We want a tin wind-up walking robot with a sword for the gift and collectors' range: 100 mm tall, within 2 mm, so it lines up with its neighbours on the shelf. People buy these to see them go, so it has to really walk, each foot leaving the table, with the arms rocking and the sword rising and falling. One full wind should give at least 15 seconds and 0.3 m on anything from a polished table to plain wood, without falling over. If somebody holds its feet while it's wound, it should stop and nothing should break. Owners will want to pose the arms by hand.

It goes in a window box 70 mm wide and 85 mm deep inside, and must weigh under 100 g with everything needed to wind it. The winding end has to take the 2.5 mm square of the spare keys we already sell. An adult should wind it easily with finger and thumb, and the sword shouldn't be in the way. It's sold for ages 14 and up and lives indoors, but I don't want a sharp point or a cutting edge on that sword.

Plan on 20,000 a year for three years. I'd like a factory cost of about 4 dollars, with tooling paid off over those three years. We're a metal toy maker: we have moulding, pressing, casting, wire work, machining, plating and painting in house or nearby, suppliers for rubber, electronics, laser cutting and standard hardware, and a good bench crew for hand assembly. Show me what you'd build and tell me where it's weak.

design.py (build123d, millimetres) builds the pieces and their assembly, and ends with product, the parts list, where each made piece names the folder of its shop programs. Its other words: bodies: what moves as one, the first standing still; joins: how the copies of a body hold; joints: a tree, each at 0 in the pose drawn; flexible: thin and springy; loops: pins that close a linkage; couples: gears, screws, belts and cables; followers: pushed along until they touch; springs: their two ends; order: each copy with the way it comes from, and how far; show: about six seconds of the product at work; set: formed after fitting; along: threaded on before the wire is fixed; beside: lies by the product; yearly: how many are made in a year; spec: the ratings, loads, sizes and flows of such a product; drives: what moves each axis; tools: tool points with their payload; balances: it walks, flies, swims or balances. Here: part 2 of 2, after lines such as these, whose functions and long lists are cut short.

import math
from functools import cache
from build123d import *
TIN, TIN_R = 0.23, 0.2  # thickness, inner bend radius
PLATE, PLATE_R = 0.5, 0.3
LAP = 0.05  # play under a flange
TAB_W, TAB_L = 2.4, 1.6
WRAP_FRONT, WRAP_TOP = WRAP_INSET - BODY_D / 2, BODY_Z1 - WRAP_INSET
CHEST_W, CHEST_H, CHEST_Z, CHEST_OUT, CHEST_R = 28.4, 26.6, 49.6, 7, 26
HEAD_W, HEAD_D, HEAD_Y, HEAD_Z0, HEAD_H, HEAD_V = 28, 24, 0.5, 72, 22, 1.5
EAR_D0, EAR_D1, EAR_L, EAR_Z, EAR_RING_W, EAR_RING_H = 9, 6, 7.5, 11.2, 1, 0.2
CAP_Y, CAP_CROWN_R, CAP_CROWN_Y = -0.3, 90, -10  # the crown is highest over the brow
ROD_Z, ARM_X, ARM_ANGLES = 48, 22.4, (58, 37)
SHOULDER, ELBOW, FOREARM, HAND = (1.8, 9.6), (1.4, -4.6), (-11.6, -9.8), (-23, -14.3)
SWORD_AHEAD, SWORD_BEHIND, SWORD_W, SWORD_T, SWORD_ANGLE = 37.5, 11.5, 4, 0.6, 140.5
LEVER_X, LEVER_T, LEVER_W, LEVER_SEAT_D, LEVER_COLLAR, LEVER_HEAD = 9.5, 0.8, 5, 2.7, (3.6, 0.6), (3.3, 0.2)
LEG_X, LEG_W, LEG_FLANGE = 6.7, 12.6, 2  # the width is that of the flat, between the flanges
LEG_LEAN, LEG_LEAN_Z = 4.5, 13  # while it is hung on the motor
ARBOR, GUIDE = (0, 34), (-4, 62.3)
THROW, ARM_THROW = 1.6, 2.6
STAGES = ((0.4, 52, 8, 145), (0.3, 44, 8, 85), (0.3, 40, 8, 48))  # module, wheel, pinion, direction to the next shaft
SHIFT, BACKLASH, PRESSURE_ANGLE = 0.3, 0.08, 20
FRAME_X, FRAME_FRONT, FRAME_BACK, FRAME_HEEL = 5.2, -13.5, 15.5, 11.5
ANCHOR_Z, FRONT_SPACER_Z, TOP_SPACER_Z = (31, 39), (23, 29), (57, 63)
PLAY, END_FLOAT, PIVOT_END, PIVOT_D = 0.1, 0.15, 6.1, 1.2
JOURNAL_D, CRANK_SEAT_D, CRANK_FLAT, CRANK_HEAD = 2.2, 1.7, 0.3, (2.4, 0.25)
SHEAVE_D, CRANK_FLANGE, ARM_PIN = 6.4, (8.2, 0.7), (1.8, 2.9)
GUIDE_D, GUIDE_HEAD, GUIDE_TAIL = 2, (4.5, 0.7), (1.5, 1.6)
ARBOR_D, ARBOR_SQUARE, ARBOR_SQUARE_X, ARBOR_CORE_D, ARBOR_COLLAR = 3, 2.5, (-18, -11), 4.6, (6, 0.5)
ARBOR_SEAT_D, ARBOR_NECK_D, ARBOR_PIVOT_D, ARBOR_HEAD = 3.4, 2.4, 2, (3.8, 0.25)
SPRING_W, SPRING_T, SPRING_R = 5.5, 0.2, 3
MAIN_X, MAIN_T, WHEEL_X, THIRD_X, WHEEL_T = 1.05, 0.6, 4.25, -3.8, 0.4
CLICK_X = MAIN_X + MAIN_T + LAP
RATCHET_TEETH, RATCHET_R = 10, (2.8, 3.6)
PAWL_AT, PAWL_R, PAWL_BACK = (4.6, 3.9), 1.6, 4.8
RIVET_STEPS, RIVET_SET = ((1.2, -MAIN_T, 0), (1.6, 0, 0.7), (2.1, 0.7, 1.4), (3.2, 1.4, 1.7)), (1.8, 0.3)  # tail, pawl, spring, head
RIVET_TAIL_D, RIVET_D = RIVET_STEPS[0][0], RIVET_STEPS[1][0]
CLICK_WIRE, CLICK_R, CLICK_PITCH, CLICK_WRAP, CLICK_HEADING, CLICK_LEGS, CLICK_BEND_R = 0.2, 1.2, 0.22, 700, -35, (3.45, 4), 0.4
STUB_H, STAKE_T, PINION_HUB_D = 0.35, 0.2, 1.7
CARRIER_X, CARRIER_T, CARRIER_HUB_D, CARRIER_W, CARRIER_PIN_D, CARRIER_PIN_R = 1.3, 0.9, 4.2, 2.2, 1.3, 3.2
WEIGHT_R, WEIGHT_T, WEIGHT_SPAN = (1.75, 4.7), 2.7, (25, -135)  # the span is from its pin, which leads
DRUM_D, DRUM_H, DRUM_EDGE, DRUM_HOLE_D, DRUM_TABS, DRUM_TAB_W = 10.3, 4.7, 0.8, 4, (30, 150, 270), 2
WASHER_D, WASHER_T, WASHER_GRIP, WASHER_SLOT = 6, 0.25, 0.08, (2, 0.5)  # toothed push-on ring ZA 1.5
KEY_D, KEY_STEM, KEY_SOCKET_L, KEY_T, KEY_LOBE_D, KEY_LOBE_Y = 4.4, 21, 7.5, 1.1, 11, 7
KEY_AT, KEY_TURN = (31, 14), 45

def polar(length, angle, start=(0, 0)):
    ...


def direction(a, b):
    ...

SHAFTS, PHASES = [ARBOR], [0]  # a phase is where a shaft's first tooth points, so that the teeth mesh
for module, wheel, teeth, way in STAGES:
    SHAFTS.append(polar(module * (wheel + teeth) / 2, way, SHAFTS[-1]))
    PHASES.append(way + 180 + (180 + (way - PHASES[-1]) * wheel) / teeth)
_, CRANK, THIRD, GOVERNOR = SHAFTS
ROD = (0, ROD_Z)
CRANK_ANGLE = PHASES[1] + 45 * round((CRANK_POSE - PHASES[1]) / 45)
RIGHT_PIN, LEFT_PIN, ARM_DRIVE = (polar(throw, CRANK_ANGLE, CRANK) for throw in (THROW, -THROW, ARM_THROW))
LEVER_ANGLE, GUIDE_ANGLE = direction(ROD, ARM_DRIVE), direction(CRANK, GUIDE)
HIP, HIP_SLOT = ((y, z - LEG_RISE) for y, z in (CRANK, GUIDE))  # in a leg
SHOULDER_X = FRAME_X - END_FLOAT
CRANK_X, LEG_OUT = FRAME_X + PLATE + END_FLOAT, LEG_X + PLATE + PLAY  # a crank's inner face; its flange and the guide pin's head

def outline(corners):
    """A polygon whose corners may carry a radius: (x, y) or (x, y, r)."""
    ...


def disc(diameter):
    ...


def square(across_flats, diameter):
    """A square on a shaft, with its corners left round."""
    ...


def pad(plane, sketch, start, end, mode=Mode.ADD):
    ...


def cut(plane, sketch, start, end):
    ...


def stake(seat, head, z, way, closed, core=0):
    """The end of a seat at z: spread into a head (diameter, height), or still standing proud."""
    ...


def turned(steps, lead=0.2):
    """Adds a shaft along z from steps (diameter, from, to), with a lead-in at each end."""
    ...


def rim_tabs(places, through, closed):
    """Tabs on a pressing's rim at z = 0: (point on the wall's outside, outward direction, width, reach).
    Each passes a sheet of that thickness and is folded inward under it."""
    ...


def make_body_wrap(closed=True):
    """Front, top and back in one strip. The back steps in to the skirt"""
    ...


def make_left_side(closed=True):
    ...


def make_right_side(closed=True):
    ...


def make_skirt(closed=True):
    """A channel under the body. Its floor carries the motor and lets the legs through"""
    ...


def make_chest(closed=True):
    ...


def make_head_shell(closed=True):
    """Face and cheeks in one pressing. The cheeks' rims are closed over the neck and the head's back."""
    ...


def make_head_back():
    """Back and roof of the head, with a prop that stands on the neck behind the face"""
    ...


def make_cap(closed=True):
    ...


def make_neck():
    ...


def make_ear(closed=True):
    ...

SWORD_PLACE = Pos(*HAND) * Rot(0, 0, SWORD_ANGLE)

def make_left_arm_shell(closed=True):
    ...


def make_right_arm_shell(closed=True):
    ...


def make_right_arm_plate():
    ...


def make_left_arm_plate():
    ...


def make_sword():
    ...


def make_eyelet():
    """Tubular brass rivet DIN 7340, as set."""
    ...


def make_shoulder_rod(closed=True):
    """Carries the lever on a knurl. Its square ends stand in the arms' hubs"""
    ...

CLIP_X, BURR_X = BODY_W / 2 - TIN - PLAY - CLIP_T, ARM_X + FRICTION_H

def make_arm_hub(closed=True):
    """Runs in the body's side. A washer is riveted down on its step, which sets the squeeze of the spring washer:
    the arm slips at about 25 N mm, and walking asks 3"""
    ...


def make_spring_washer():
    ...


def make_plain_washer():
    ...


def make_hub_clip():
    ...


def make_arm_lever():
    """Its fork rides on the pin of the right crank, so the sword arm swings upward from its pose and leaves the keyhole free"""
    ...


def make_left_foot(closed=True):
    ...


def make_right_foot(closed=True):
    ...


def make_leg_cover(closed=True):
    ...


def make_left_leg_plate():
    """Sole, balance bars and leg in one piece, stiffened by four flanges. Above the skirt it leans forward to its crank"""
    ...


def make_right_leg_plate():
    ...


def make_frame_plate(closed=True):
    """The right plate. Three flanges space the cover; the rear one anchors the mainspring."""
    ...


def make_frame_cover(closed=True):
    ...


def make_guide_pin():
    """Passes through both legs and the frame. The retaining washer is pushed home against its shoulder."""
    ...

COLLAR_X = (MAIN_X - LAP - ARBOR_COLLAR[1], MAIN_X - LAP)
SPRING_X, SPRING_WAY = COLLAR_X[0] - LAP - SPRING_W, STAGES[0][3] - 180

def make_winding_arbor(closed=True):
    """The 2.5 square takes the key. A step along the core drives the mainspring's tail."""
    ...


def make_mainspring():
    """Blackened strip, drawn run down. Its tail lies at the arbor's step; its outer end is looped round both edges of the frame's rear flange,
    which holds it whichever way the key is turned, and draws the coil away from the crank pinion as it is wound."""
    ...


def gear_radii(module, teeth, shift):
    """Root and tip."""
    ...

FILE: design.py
@cache
def gear_outline(module, teeth, shift, backlash=0, tip=None, root=None):
    """Involute teeth, the first on +x."""
    pitch, pressure = module * teeth / 2, math.radians(PRESSURE_ANGLE)
    base = pitch * math.cos(pressure)
    root, tip = root or gear_radii(module, teeth, shift)[0], tip or gear_radii(module, teeth, shift)[1]
    thickness = module * (math.pi / 2 + 2 * shift * math.tan(pressure)) - backlash

    def flank(r, tooth, side):
        roll = math.acos(min(base / r, 1))
        half = thickness / (2 * pitch) + math.tan(pressure) - pressure - math.tan(roll) + roll
        return polar(r, 360 * tooth / teeth + side * math.degrees(half))

    start = max(root, base)
    with BuildSketch() as sketch:
        with BuildLine():
            for k in range(teeth):
                for side in (-1, 1):
                    ThreePointArc(*[flank(r, k, side) for r in (start, (start + tip) / 2, tip)])
                    if start > root:
                        Line(flank(root, k, side), flank(start, k, side))
                ThreePointArc(flank(tip, k, -1), polar(tip, 360 * k / teeth), flank(tip, k, 1))
                ThreePointArc(flank(root, k, 1), polar(root, 360 * (k + 0.5) / teeth), flank(root, k + 1, -1))
        make_face()
    return sketch.sketch


def stub_radius(stage):
    module, _, teeth, _ = STAGES[stage]
    return gear_radii(module, teeth, SHIFT)[0] + STUB_H


def stub_teeth(stage, play=0):
    """A pinion's teeth, turned down to a splined seat."""
    module, _, teeth, _ = STAGES[stage]
    return gear_outline(module, teeth, SHIFT, -play, stub_radius(stage) + play / 2, stub_radius(stage) - STUB_H + play / 2)


def wheel_teeth(stage):
    return gear_outline(*STAGES[stage][:2], -SHIFT, BACKLASH)


def pinion(stage, teeth_span, seat_span, hub_d, closed):
    """Adds a pinion's teeth, its splined seat and the head that is staked over the seat."""
    module, _, teeth, _ = STAGES[stage]
    pad(Plane.XY, gear_outline(module, teeth, SHIFT), *teeth_span)
    pad(Plane.XY, stub_teeth(stage), *sorted(seat_span))
    stake(stub_teeth(stage), (2 * stub_radius(stage) + 1.2 * module, STAKE_T), seat_span[1], math.copysign(1, seat_span[1] - seat_span[0]), closed, hub_d)


def click_spring_points():
    """From the pawl's pivot: the end on the pawl, the two ends of the coil, and the end in the wheel."""
    leaves = CLICK_HEADING + CLICK_WRAP
    first, last = polar(CLICK_R, CLICK_HEADING - 90), polar(CLICK_R, leaves - 90)
    return polar(-CLICK_LEGS[0], CLICK_HEADING, first), first, last, polar(CLICK_LEGS[1], leaves, last)


def make_main_wheel():
    anchor = click_spring_points()[3]
    with BuildPart() as wheel:
        pad(Plane.XY, wheel_teeth(0), 0, MAIN_T)
        for at, d in (((0, 0), ARBOR_SEAT_D + PLAY), (PAWL_AT, RIVET_TAIL_D + LAP), (Vector(PAWL_AT) + Vector(anchor), MAIN_T)):
            with Locations(at):
                Hole(d / 2)
    return wheel.part


def make_ratchet_wheel():
    corners = [polar(r, 90 + 360 * k / RATCHET_TEETH) for k in range(RATCHET_TEETH) for r in RATCHET_R]
    with BuildPart() as ratchet:
        pad(Plane.XY, outline(corners), 0, MAIN_T)
        cut(Plane.XY, Rot(0, 0, SPRING_WAY) * square(ARBOR_SQUARE + LAP, ARBOR_SEAT_D + LAP), 0, MAIN_T)
    return ratchet.part


def make_pawl():
    x, y = PAWL_AT
    beak = [(0.02, RATCHET_R[0] + 0.03), (x, RATCHET_R[0] + 0.4), (x, PAWL_BACK), (0.02, PAWL_BACK, 0.6)]
    with BuildPart() as pawl:
        pad(Plane.XY, Pos(-x, -y) * outline(beak), 0, MAIN_T)
        pad(Plane.XY, disc(2 * PAWL_R), 0, MAIN_T)
        Hole((RIVET_D + PLAY) / 2)
    return pawl.part


def make_pawl_rivet(closed=True):
    """A shoulder keeps the pawl down on the wheel, level with the ratchet."""
    with BuildPart() as rivet:
        for d, start, end in RIVET_STEPS:
            pad(Plane.XY, disc(d), start, end)
        stake(disc(RIVET_TAIL_D), RIVET_SET, -MAIN_T, -1, closed)
    return rivet.part


CLICK_RISE = CLICK_PITCH * CLICK_WRAP / 360
CLICK_DROPS = (0.65, CLICK_RISE + 1.55)  # how far the two ends are bent down


def make_pawl_spring():
    """A torsion spring round the rivet: one end behind the pawl, the other through the wheel."""
    on_pawl, first, last, in_wheel = click_spring_points()
    with BuildPart() as spring:
        with BuildSketch(Plane.XZ):
            with Locations((CLICK_R, CLICK_RISE / 2)):
                RectangleRounded(CLICK_WIRE, CLICK_RISE + CLICK_WIRE, 0.45 * CLICK_WIRE)
        revolve(axis=Axis.Z)
        for end, root, z, drop in ((on_pawl, first, 0, CLICK_DROPS[0]), (in_wheel, last, CLICK_RISE, CLICK_DROPS[1])):
            with BuildLine() as leg:
                FilletPolyline((*end, z - drop), (*end, z), (*root, z), radius=CLICK_BEND_R)
            sweep(Pos(*end, z - drop) * disc(0.98 * CLICK_WIRE), leg.wire())
    return spring.part


CRANK_TEETH = (COLLAR_X[0], WHEEL_X)
THIRD_TEETH = (THIRD_X, SHOULDER_X)
GOVERNOR_TEETH = (-SHOULDER_X, CARRIER_X)
CRANK_FACE = LEG_OUT + CRANK_FLANGE[1]


def crank_seat(play=0):
    """Its flat is parallel to the throw, so two like cranks stand half a turn apart."""
    with BuildSketch() as seat:
        Circle((CRANK_SEAT_D + play) / 2)
        with Locations((0, (CRANK_SEAT_D + play) / 2 - CRANK_FLAT)):
            Rectangle(2 * CRANK_SEAT_D, CRANK_SEAT_D, align=(Align.CENTER, Align.MIN), mode=Mode.SUBTRACT)
    return seat.sketch


def make_crank_pinion(closed=True):
    """In one with the crankshaft. A crank is riveted against the shoulder at each end."""
    with BuildPart() as part:
        pad(Plane.XY, disc(JOURNAL_D), -CRANK_X, CRANK_X)
        pad(Plane.XY, crank_seat(), -CRANK_FACE, CRANK_FACE)
        for way in (-1, 1):
            stake(crank_seat(), CRANK_HEAD, way * CRANK_FACE, way, closed)
        pinion(0, CRANK_TEETH, (WHEEL_X, WHEEL_X + WHEEL_T), JOURNAL_D, closed)
    return part.part


def make_crank():
    """An eccentric that the leg hangs on, with a flange that keeps the leg on and a pin for the arm lever."""
    with BuildPart() as crank:
        pad(Plane.XY, Pos(THROW, 0) * disc(SHEAVE_D), CRANK_X, LEG_OUT)
        pad(Plane.XY, Pos(ARM_THROW, 0) * disc(ARM_PIN[0]), LEG_OUT, CRANK_FACE + ARM_PIN[1])
        ends = crank.faces().sort_by(Axis.Z)
        chamfer(ends[0].edges() + ends[-1].edges(), 0.3)
        pad(Plane.XY, Pos(THROW, 0) * disc(CRANK_FLANGE[0]), LEG_OUT, CRANK_FACE)
        cut(Plane.XY, crank_seat(LAP), CRANK_X, CRANK_FACE)
    return crank.part


PINION_SHAFT = [(PIVOT_D, -PIVOT_END, -SHOULDER_X), (PINION_HUB_D, -SHOULDER_X, SHOULDER_X), (PIVOT_D, SHOULDER_X, PIVOT_END)]


def make_third_pinion(closed=True):
    with BuildPart() as part:
        turned(PINION_SHAFT)
        pinion(1, THIRD_TEETH, (THIRD_X, THIRD_X - WHEEL_T), PINION_HUB_D, closed)
    return part.part


def make_governor_pinion(closed=True):
    with BuildPart() as part:
        turned(PINION_SHAFT)
        pinion(2, GOVERNOR_TEETH, (CARRIER_X, CARRIER_X + CARRIER_T), PINION_HUB_D, closed)
    return part.part


def staked_wheel(stage):
    with BuildPart() as wheel:
        pad(Plane.XY, wheel_teeth(stage), 0, WHEEL_T)
        cut(Plane.XY, stub_teeth(stage - 1, LAP), 0, WHEEL_T)
    return wheel.part


def make_crank_wheel():
    return staked_wheel(1)


def make_third_wheel():
    return staked_wheel(2)


def make_governor_carrier():
    with BuildPart() as carrier:
        with BuildSketch() as plan:
            Circle(CARRIER_HUB_D / 2)
            SlotCenterToCenter(2 * CARRIER_PIN_R, CARRIER_W)
            fillet(plan.vertices().filter_by(lambda corner: abs(corner.X) < CARRIER_HUB_D / 2 and abs(corner.Y) > 0.1), 0.8)
        extrude(amount=CARRIER_T)
        with BuildSketch(Plane.XY.offset(CARRIER_T)):
            with PolarLocations(CARRIER_PIN_R, 2):
                Circle(CARRIER_PIN_D / 2)
        extrude(amount=WEIGHT_T)
        chamfer(carrier.edges().group_by(Axis.Z)[-1], 0.2)
        cut(Plane.XY, stub_teeth(2, LAP), 0, CARRIER_T)
    return carrier.part


def make_governor_weight():
    """A brake shoe that trails its pin, so that it can't grab."""
    with BuildPart() as weight:
        with BuildSketch() as plan:
            Circle(WEIGHT_R[1])
            Circle(WEIGHT_R[0], mode=Mode.SUBTRACT)
            add(outline([(0, 0), *[polar(2 * WEIGHT_R[1], angle) for angle in (WEIGHT_SPAN[0], sum(WEIGHT_SPAN) / 2, WEIGHT_SPAN[1])]]), mode=Mode.INTERSECT)
            fillet(plan.vertices().filter_by(lambda corner: abs(corner.Y) > 0.1), 0.4)
        extrude(amount=WEIGHT_T)
        with Locations((CARRIER_PIN_R, 0)):
            Hole(CARRIER_PIN_D / 2 + PLAY)
    return weight.part


def drum_form(inset, below=0):
    """Rim on z = 0."""
    with BuildPart() as form:
        pad(Plane.XY, disc(DRUM_D - 2 * inset), -below, DRUM_H - inset)
        fillet(form.edges().group_by(Axis.Z)[-1], DRUM_EDGE - inset)
    return form.part


def make_governor_drum(closed=True):
    """A cup that is tabbed to the frame cover, which shuts the weights in."""
    with BuildPart() as drum:
        add(drum_form(0))
        add(drum_form(TIN, 1), mode=Mode.SUBTRACT)
        rim_tabs([(polar(DRUM_D / 2 - LAP, -angle), -angle, DRUM_TAB_W, TAB_L) for angle in DRUM_TABS], PLATE, closed)
        cut(Plane.XY, disc(DRUM_HOLE_D), 0, DRUM_H)
    return drum.part


def make_retaining_washer():
    with BuildPart() as washer:
        pad(Plane.XY, disc(WASHER_D), 0, WASHER_T)
        with BuildSketch():
            Circle((GUIDE_TAIL[0] - WASHER_GRIP) / 2)
            with PolarLocations(WASHER_SLOT[0] / 2, 3):
                Rectangle(*WASHER_SLOT)
        extrude(amount=WASHER_T, mode=Mode.SUBTRACT)
    return washer.part


def key_socket():
    """Fits the arbor's 2.5 square."""
    with BuildPart() as socket:
        extrude(Plane.YZ * square(ARBOR_SQUARE + 2 * PLAY, ARBOR_D + 2 * PLAY), amount=KEY_SOCKET_L, taper=0.5)
    return socket.part


def make_key():
    """Die-cast: a round stem with a square socket, and a flat bow"""
    bow = KEY_STEM + KEY_LOBE_D / 2
    with BuildPart() as key:
        with BuildSketch():
            with Locations((bow, -KEY_LOBE_Y), (bow, KEY_LOBE_Y)):
                Circle(KEY_LOBE_D / 2)
                Circle(KEY_LOBE_D / 6, mode=Mode.SUBTRACT)
            with Locations((bow - 1.5, 0)):
                Rectangle(KEY_LOBE_D - 3, KEY_LOBE_Y + 2)
        extrude(amount=KEY_T / 2, both=True)
        revolve(outline([(0, 0), (bow, 0), (bow, KEY_T / 2), (KEY_STEM + 1, KEY_D / 2, 2), (0, KEY_D / 2)]), Axis.X)
        add(key_socket(), mode=Mode.SUBTRACT)
    return key.part


# ---------------------------------------------------------------- pose

def leg_place(pin):
    """A leg hangs on its crank, and its slot points at the guide pin."""
    return Pos(0, *pin) * Rot(direction(pin, GUIDE) - GUIDE_ANGLE, 0, 0) * Pos(0, -HIP[0], -HIP[1])


STANCE = Pos(0, 0, TIN) * leg_place(RIGHT_PIN).inverse()
RIGHT_LEG, LEFT_LEG = STANCE * leg_place(RIGHT_PIN), STANCE * leg_place(LEFT_PIN)
HEAD = STANCE * Pos(0, HEAD_Y, HEAD_Z0)


def on_axis(at, x=0, angle=0):
    """Places a piece whose z runs along the body's x."""
    return STANCE * Pos(x, *at) * Plane.YZ.location * Rot(0, 0, angle)


def point(at, x=0):
    return list(on_axis(at, x).position)


LEFT_ARM_ANGLE = ARM_ANGLES[0] - ARM_ANGLES[1]
KEY_LEAN = math.degrees(math.asin((KEY_D - KEY_T) / (2 * KEY_LOBE_Y + KEY_LOBE_D)))  # it lies on its stem and one lobe
PAWL_PIVOT = (ARBOR[0] + PAWL_AT[0], ARBOR[1] + PAWL_AT[1])
WEIGHT_X, WEIGHT_ANGLES = CARRIER_X + CARRIER_T + PLAY, (PHASES[3], PHASES[3] + 180)
TURNED_OVER = Rot(0, 180, 0)
HUBS = (on_axis(ROD, 0, LEVER_ANGLE) * TURNED_OVER, on_axis(ROD, 0, LEVER_ANGLE))  # right, left

if __name__ == "__main__":
    ear, cover, hub, crank, weight = make_ear(), make_leg_cover(), make_arm_hub(), make_crank(), make_governor_weight()
    assembly = Compound(children=[
        STANCE * make_body_wrap(),  # Body wrap-1
        STANCE * make_right_side(),  # Right side-1
        STANCE * make_left_side(),  # Left side-1
        STANCE * make_skirt(),  # Skirt-1
        STANCE * Pos(0, WRAP_FRONT, CHEST_Z) * Rot(90, 0, 0) * make_chest(),  # Chest-1
        STANCE * Pos(0, HEAD_Y, WRAP_TOP) * make_neck(),  # Neck-1
        HEAD * make_head_shell(),  # Head shell-1
        HEAD * make_head_back(),  # Head back-1
        HEAD * Pos(0, CAP_Y, HEAD_H - TIN) * make_cap(),  # Cap-1
        *[HEAD * Pos(side * HEAD_W / 2, 0, EAR_Z) * Rot(0, side * 90, 0) * ear for side in (-1, 1)],  # Ear
        on_axis(ROD, 0, LEVER_ANGLE) * TURNED_OVER * make_shoulder_rod(),  # Shoulder rod-1
        on_axis(ROD, -LEVER_X - LEVER_T, LEVER_ANGLE) * make_arm_lever(),  # Arm lever-1
        on_axis(ROD, -ARM_X) * make_right_arm_plate(),  # Right arm plate-1
        on_axis(ROD, -ARM_X) * make_right_arm_shell(),  # Right arm shell-1
        on_axis(ROD, -ARM_X - SWORD_T) * SWORD_PLACE * make_sword(),  # Sword-1
        on_axis(ROD, -ARM_X - SWORD_T) * SWORD_PLACE * make_eyelet(),  # Eyelet-1
        on_axis(ROD, ARM_X - PLATE, LEFT_ARM_ANGLE) * make_left_arm_plate(),  # Left arm plate-1
        on_axis(ROD, ARM_X, LEFT_ARM_ANGLE) * make_left_arm_shell(),  # Left arm shell-1
        *[place * hub for place in HUBS],  # Arm hub
        *[place * Pos(0, 0, ARM_X) * make_spring_washer() for place in HUBS],  # Spring washer
        *[place * Pos(0, 0, BURR_X) * make_plain_washer() for place in HUBS],  # Plain washer
        *[place * Pos(0, 0, CLIP_X) * make_hub_clip() for place in HUBS],  # Hub clip
        RIGHT_LEG * make_right_leg_plate(),  # Right leg plate-1
        RIGHT_LEG * Pos(0, 0, PLATE) * make_right_foot(),  # Right foot-1
        RIGHT_LEG * Rot(0, 0, 180) * cover,  # Leg cover-1
        LEFT_LEG * make_left_leg_plate(),  # Left leg plate-1
        LEFT_LEG * Pos(0, 0, PLATE) * make_left_foot(),  # Left foot-1
        LEFT_LEG * cover,  # Leg cover-2
        STANCE * make_frame_plate(),  # Frame plate-1
        STANCE * make_frame_cover(),  # Frame cover-1
        on_axis(GUIDE) * make_guide_pin(),  # Guide pin-1
        on_axis(ARBOR, 0, SPRING_WAY) * make_winding_arbor(),  # Winding arbor-1
        on_axis(ARBOR, SPRING_X) * make_mainspring(),  # Mainspring-1
        on_axis(ARBOR, MAIN_X) * make_main_wheel(),  # Main wheel-1
        on_axis(ARBOR, CLICK_X) * make_ratchet_wheel(),  # Ratchet wheel-1
        on_axis(PAWL_PIVOT, CLICK_X) * make_pawl(),  # Pawl-1
        on_axis(PAWL_PIVOT, MAIN_X + MAIN_T) * make_pawl_rivet(),  # Pawl rivet-1
        on_axis(PAWL_PIVOT, CLICK_X + MAIN_T + 0.15) * make_pawl_spring(),  # Pawl spring-1
        on_axis(CRANK, 0, CRANK_ANGLE + 180) * make_crank_pinion(),  # Crank pinion-1
        *[on_axis(CRANK, 0, CRANK_ANGLE + 180) * turn * crank for turn in (TURNED_OVER, Location())],  # Crank
        on_axis(CRANK, WHEEL_X, PHASES[1]) * make_crank_wheel(),  # Crank wheel-1
        on_axis(THIRD, 0, PHASES[2]) * make_third_pinion(),  # Third pinion-1
        on_axis(THIRD, THIRD_X - WHEEL_T, PHASES[2]) * make_third_wheel(),  # Third wheel-1
        on_axis(GOVERNOR, 0, PHASES[3]) * make_governor_pinion(),  # Governor pinion-1
        on_axis(GOVERNOR, CARRIER_X, PHASES[3]) * make_governor_carrier(),  # Governor carrier-1
        *[on_axis(GOVERNOR, WEIGHT_X, angle) * weight for angle in WEIGHT_ANGLES],  # Governor weight
        on_axis(GOVERNOR, FRAME_X) * Rot(180, 0, 0) * make_governor_drum(),  # Governor drum-1
        on_axis(GUIDE, LEG_OUT) * make_retaining_washer(),  # Retaining washer-1
        Pos(*KEY_AT, KEY_D / 2) * Rot(0, 0, KEY_TURN) * Rot(KEY_LEAN, 0, 0) * make_key(),  # Key-1
    ])

BLACK, RED, BRIGHT = "#17120f paint", "#d02a24 paint", "zinc steel"
SHEET, WIRE, SPRING, BRASS = "steel DC01", "cold-heading steel C10C", "spring steel", "brass C260"
MADE = {
    **dict.fromkeys(["Body wrap", "Right side", "Left side", "Skirt", "Neck", "Head shell", "Head back", "Right arm shell", "Left arm shell",
                     "Right leg plate", "Left leg plate", "Right foot", "Left foot", "Leg cover"], (SHEET, BLACK)),
    **dict.fromkeys(["Chest", "Cap"], (SHEET, RED)),
    **dict.fromkeys(["Right arm plate", "Left arm plate", "Sword", "Arm lever", "Frame plate", "Frame cover",
                     "Main wheel", "Crank wheel", "Third wheel", "Ratchet wheel", "Pawl", "Governor drum"], (SHEET, BRIGHT)),
    **dict.fromkeys(["Shoulder rod", "Guide pin", "Winding arbor", "Pawl rivet", "Arm hub"], (WIRE, "oiled steel")),
    **dict.fromkeys(["Ear", "Crank pinion", "Third pinion", "Governor pinion"], (BRASS, "brass")),
    **dict.fromkeys(["Mainspring", "Pawl spring"], (SPRING, "blackened steel")),
    **dict.fromkeys(["Crank", "Governor carrier", "Governor weight", "Key"], ("zinc", "zinc")),
}


def copies(*names):
    return [name if name[-1].isdigit() else f"{name}-1" for name in names]


def way(x, y, z, place=STANCE):
    return list((place * Pos(x, y, z)).position - place.position)


def put(*names, side=None, travel=30):
    return {"put": [n if n[0] == "@" else copies(n)[0] for n in names], **({"from": side, "travel": travel} if side else {})}


def hinge(name, on, moves, at, **more):
    return {"name": name, "type": "hinge", "on": on, "moves": moves, "at": at, "axis": [1, 0, 0], **more}


LEFT, RIGHT, UP, AHEAD = [1, 0, 0], [-1, 0, 0], way(0, 0, 1), way(0, -1, 0)
TABBED = [("Right side", "Body wrap"), ("Left side", "Body wrap"), ("Skirt", "Body wrap"), ("Chest", "Body wrap"), ("Body wrap", "Neck"),
          ("Head shell", "Neck"), ("Head shell", "Head back"), ("Cap", "Head back"),
          ("Frame plate", "Frame cover"), ("Frame plate", "Skirt"), ("Frame cover", "Skirt"), ("Governor drum", "Frame cover"),
          ("Right arm shell", "Right arm plate"), ("Left arm shell", "Left arm plate"),
          ("Right foot", "Right leg plate"), ("Leg cover-1", "Right leg plate"), ("Leg cover-1", "Right foot"),
          ("Left foot", "Left leg plate"), ("Leg cover-2", "Left leg plate"), ("Leg cover-2", "Left foot")]
STAKED = [("Ear-1", "Head shell"), ("Ear-2", "Head shell"), ("Shoulder rod", "Arm lever"), ("Eyelet", "Sword"), ("Eyelet", "Right arm plate"),
          ("Arm hub-1", "Plain washer-1"), ("Arm hub-2", "Plain washer-2"), ("Winding arbor", "Ratchet wheel"), ("Pawl rivet", "Main wheel"),
          ("Crank pinion", "Crank wheel"), ("Crank pinion", "Crank-1"), ("Crank pinion", "Crank-2"),
          ("Third pinion", "Third wheel"), ("Governor pinion", "Governor carrier")]
PRESSED = [("Retaining washer", "Guide pin")]
SET = {name.split("-")[0] for name, _ in TABBED + STAKED}
on_pawl, _, _, in_wheel = (Vector(PAWL_PIVOT) + Vector(p) for p in click_spring_points())


def leg_steps(side, cover, place, outward):
    return {"group": f"{side} leg", "steps": [
        put(f"{side} leg plate"),
        {"group": f"{side} boot", "steps": [put(f"{side} foot"), put(cover, side=way(0, 0, 1, place))]},
        put(f"@{side} boot", side=outward)]}


def arm_steps(side, k, outward):
    """An arm is riveted and closed on the bench, and clipped to its side of the body."""
    sword = [put("Sword", side=outward), put("Eyelet", side=outward)] if side == "Right" else []
    return {"group": f"{side} flank", "steps": [
        {"group": f"{side} arm", "steps": [
            put(f"Arm hub-{k}"), put(f"{side} arm plate", side=outward), put(f"Spring washer-{k}", side=outward), put(f"Plain washer-{k}", side=outward),
            *sword, put(f"{side} arm shell", side=outward)]},
        put(f"{side} side"), put(f"@{side} arm", side=outward), put(f"Hub clip-{k}", side=way(-1, 0, 0, HUBS[k - 1]), travel=8)]}


def hang_leg(side, sign, place, dodge):
    """A leg comes up through the skirt leaning outward, dodges the arbor or the window's end, and is swung in over the end of the crankshaft."""
    lean = place * Rot(0, sign * LEG_LEAN, 0)
    return {**put(f"@{side} leg"), "turn": {"at": list((place * Pos(sign * LEG_X, 0, LEG_LEAN_Z)).position), "axis": way(0, 1, 0, place), "angle": sign * LEG_LEAN},
            "path": [way(0, 0, -8, lean), way(0, dodge, -8, lean), way(0, 0, -54, lean)]}


product = {
    "name": "Tin wind-up walking robot toy with sword",
    "yearly": 20000,
    "pieces": {**{name: {"folder": name.lower().replace(" ", "_"), "material": material, "finish": finish, **({"set": True} if name in SET else {}),
                         **({"flexible": True} if material == SPRING else {})} for name, (material, finish) in MADE.items()},
               "Eyelet": {"bought": "tubular rivet DIN 7340 B 2 x 0.3 x 2.5", "material": "brass", "finish": "brass", "set": True},
               "Spring washer": {"bought": "curved spring washer DIN 137 A 2.5", "material": "spring steel", "finish": "blackened steel"},
               "Plain washer": {"bought": "ISO7089 M2"},
               "Hub clip": {"bought": "DIN6799 3.2"},
               "Retaining washer": {"bought": "push-on toothed retaining ring ZA 1.5, 6 x 0.25", "material": "spring steel", "finish": "blackened steel"}},
    "bodies": {
        "body": copies("Body wrap"),
        "main wheel": copies("Main wheel", "Pawl rivet", "Pawl spring"),
        "arbor": copies("Winding arbor", "Ratchet wheel"),
        "pawl": copies("Pawl"),
        "crank": copies("Crank pinion", "Crank wheel", "Crank-1", "Crank-2"),
        "third shaft": copies("Third pinion", "Third wheel"),
        "governor": copies("Governor pinion", "Governor carrier"),
        "first weight": copies("Governor weight-1"),
        "second weight": copies("Governor weight-2"),
        "right leg": copies("Right leg plate", "Right foot", "Leg cover-1"),
        "left leg": copies("Left leg plate", "Left foot", "Leg cover-2"),
        "rocker": copies("Shoulder rod", "Arm lever", *[f"{name}-{k}" for name in ("Arm hub", "Spring washer", "Plain washer", "Hub clip") for k in (1, 2)]),
        "right arm": copies("Right arm plate", "Right arm shell", "Sword", "Eyelet"),
        "left arm": copies("Left arm plate", "Left arm shell")},
    "joins": [[*copies(*pair), "stake"] for pair in TABBED + STAKED] + [[*copies(*pair), "press"] for pair in PRESSED],

    "joints": [
        # The ratchet lets the arbor wind one way only; the spring stops it after six turns
        hinge("run", "body", "main wheel", point(ARBOR, MAIN_X)),
        hinge("wind", "main wheel", "arbor", point(ARBOR, MAIN_X)),
        # The teeth lift the pawl 8 degrees; only its spring limits the lift
        hinge("click", "main wheel", "pawl", point(PAWL_PIVOT, CLICK_X), range=[-14, 1]),
        hinge("crank", "body", "crank", point(CRANK)),
        hinge("third", "body", "third shaft", point(THIRD)),
        hinge("governor", "body", "governor", point(GOVERNOR)),
        *[hinge(f"{name} swing", "governor", name, point(polar(CARRIER_PIN_R, angle, GOVERNOR), WEIGHT_X + WEIGHT_T / 2), range=[-7, 3.5], holds_by="load")
          for name, angle in zip(("first weight", "second weight"), WEIGHT_ANGLES)],
        hinge("right hip", "crank", "right leg", point(RIGHT_PIN, -LEG_X - PLATE / 2)),
        hinge("left hip", "crank", "left leg", point(LEFT_PIN, LEG_X + PLATE / 2)),
        hinge("shoulders", "body", "rocker", point(ROD)),
        # Each arm rocks with the rod, and can be turned on it by hand.
        hinge("right arm setting", "rocker", "right arm", point(ROD, PLATE / 2 - ARM_X), holds_by=copies("Spring washer-1", "Right arm plate"), lifted=True),
        hinge("left arm setting", "rocker", "left arm", point(ROD, ARM_X - PLATE / 2), holds_by=copies("Spring washer-2", "Left arm plate"))],
    "couples": [{"follows": follows, "drive": drive, "ratio": -wheel / teeth, "between": copies(*pair)} for (_, wheel, teeth, _), (drive, follows, *pair) in zip(STAGES, (
        ("run", "crank", "Crank pinion", "Main wheel"), ("crank", "third", "Third pinion", "Crank wheel"), ("third", "governor", "Governor pinion", "Third wheel")))],
    "loops": [
        {"between": ["right leg", "body"], "type": "slot", "at": point(GUIDE, -LEG_X - PLATE / 2), "axis": LEFT, "along": way(0, *polar(1, GUIDE_ANGLE), RIGHT_LEG)},
        {"between": ["left leg", "body"], "type": "slot", "at": point(GUIDE, LEG_X + PLATE / 2), "axis": LEFT, "along": way(0, *polar(1, GUIDE_ANGLE), LEFT_LEG)},
        {"between": ["rocker", "crank"], "type": "slot", "at": point(ARM_DRIVE, -LEVER_X - LEVER_T / 2), "axis": LEFT, "along": way(0, *polar(1, LEVER_ANGLE))}],
    "followers": [{"joint": "click", "between": copies("Pawl", "Ratchet wheel"), "toward": 1}],
    "springs": [
        {"copy": "Mainspring-1", "from": ["body", point((FRAME_BACK, ANCHOR_Z[0]), SPRING_X + SPRING_W / 2)], "to": ["arbor", point(ARBOR, SPRING_X + SPRING_W / 2)]},
        {"copy": "Pawl spring-1", "from": ["main wheel", point((in_wheel.X, in_wheel.Y), MAIN_X + MAIN_T / 2)], "to": ["pawl", point((on_pawl.X, on_pawl.Y), CLICK_X + MAIN_T / 2)]}],
    "order": [
        {"group": "winder", "steps": [
            {"group": "great wheel", "steps": [put("Pawl rivet"), put("Pawl spring", side=RIGHT), put("Pawl", side=RIGHT), put("Main wheel", side=RIGHT)]},
            put("Winding arbor"), put("@great wheel", side=LEFT), put("Ratchet wheel", side=LEFT), put("Mainspring", side=RIGHT)]},
        {"group": "crank", "steps": [put("Crank wheel"), put("Crank pinion", side=RIGHT)]},
        {"group": "third", "steps": [put("Third wheel"), put("Third pinion", side=LEFT)]},
        {"group": "governor", "steps": [put("Governor carrier"), put("Governor pinion", side=RIGHT)]},
        {"group": "brake", "steps": [
            put("Governor drum"), put("@governor", side=LEFT), put("Governor weight-1", "Governor weight-2", side=LEFT), put("Frame cover", side=LEFT)]},
        {"group": "motor", "steps": [put("Frame plate"), put("@winder", side=LEFT), put("@third", side=LEFT), put("@crank", side=LEFT), put("@brake", side=LEFT)]},
        leg_steps("Right", "Leg cover-1", RIGHT_LEG, RIGHT), leg_steps("Left", "Leg cover-2", LEFT_LEG, LEFT),
        {"group": "rocker", "steps": [put("Arm lever"), put("Shoulder rod", side=LEFT, travel=50)]},
        {"group": "roof", "steps": [put("Head back"), put("Cap", side=UP)]},
        {"group": "face", "steps": [put("Head shell"), put("Ear-1", side=RIGHT), put("Ear-2", side=LEFT)]},
        {"group": "torso", "steps": [put("Body wrap"), put("Chest", side=AHEAD), put("Neck", side=UP), put("@roof", side=UP), put("@face", side=AHEAD, travel=40)]},
        arm_steps("Right", 1, RIGHT), arm_steps("Left", 2, LEFT),
        put("Skirt"), put("@motor", side=UP, travel=60), hang_leg("Right", -1, RIGHT_LEG, -2), hang_leg("Left", 1, LEFT_LEG, 1.5),
        put("Guide pin", side=RIGHT), put("Retaining washer", side=LEFT), put("Crank-1", side=RIGHT), put("Crank-2", side=LEFT),
        put("@rocker", side=RIGHT, travel=60), put("@torso", side=UP, travel=60), put("@Right flank", side=RIGHT), put("@Left flank", side=LEFT),
        put("Key", side=[0, 0, 1])],
    "drives": [{"joint": "run", "by": copies("Mainspring", "Main wheel"), "rated": 0.025, "peak": 0.049, "speed": 140}],
    "tools": [{"on": "Right arm plate-1", "at": list((on_axis(ROD, -ARM_X) * Pos(*HAND)).position), "payload_kg": 0.001}],
    "spec": {"grams": 73.5, "size": [None, None, 100]},
    "beside": ["Key-1"],
    "balances": True,
    "show": [{"move": {"wind": 723}, "seconds": 1}, {"move": {"run": -720}, "seconds": 5, "steady": True}],
}
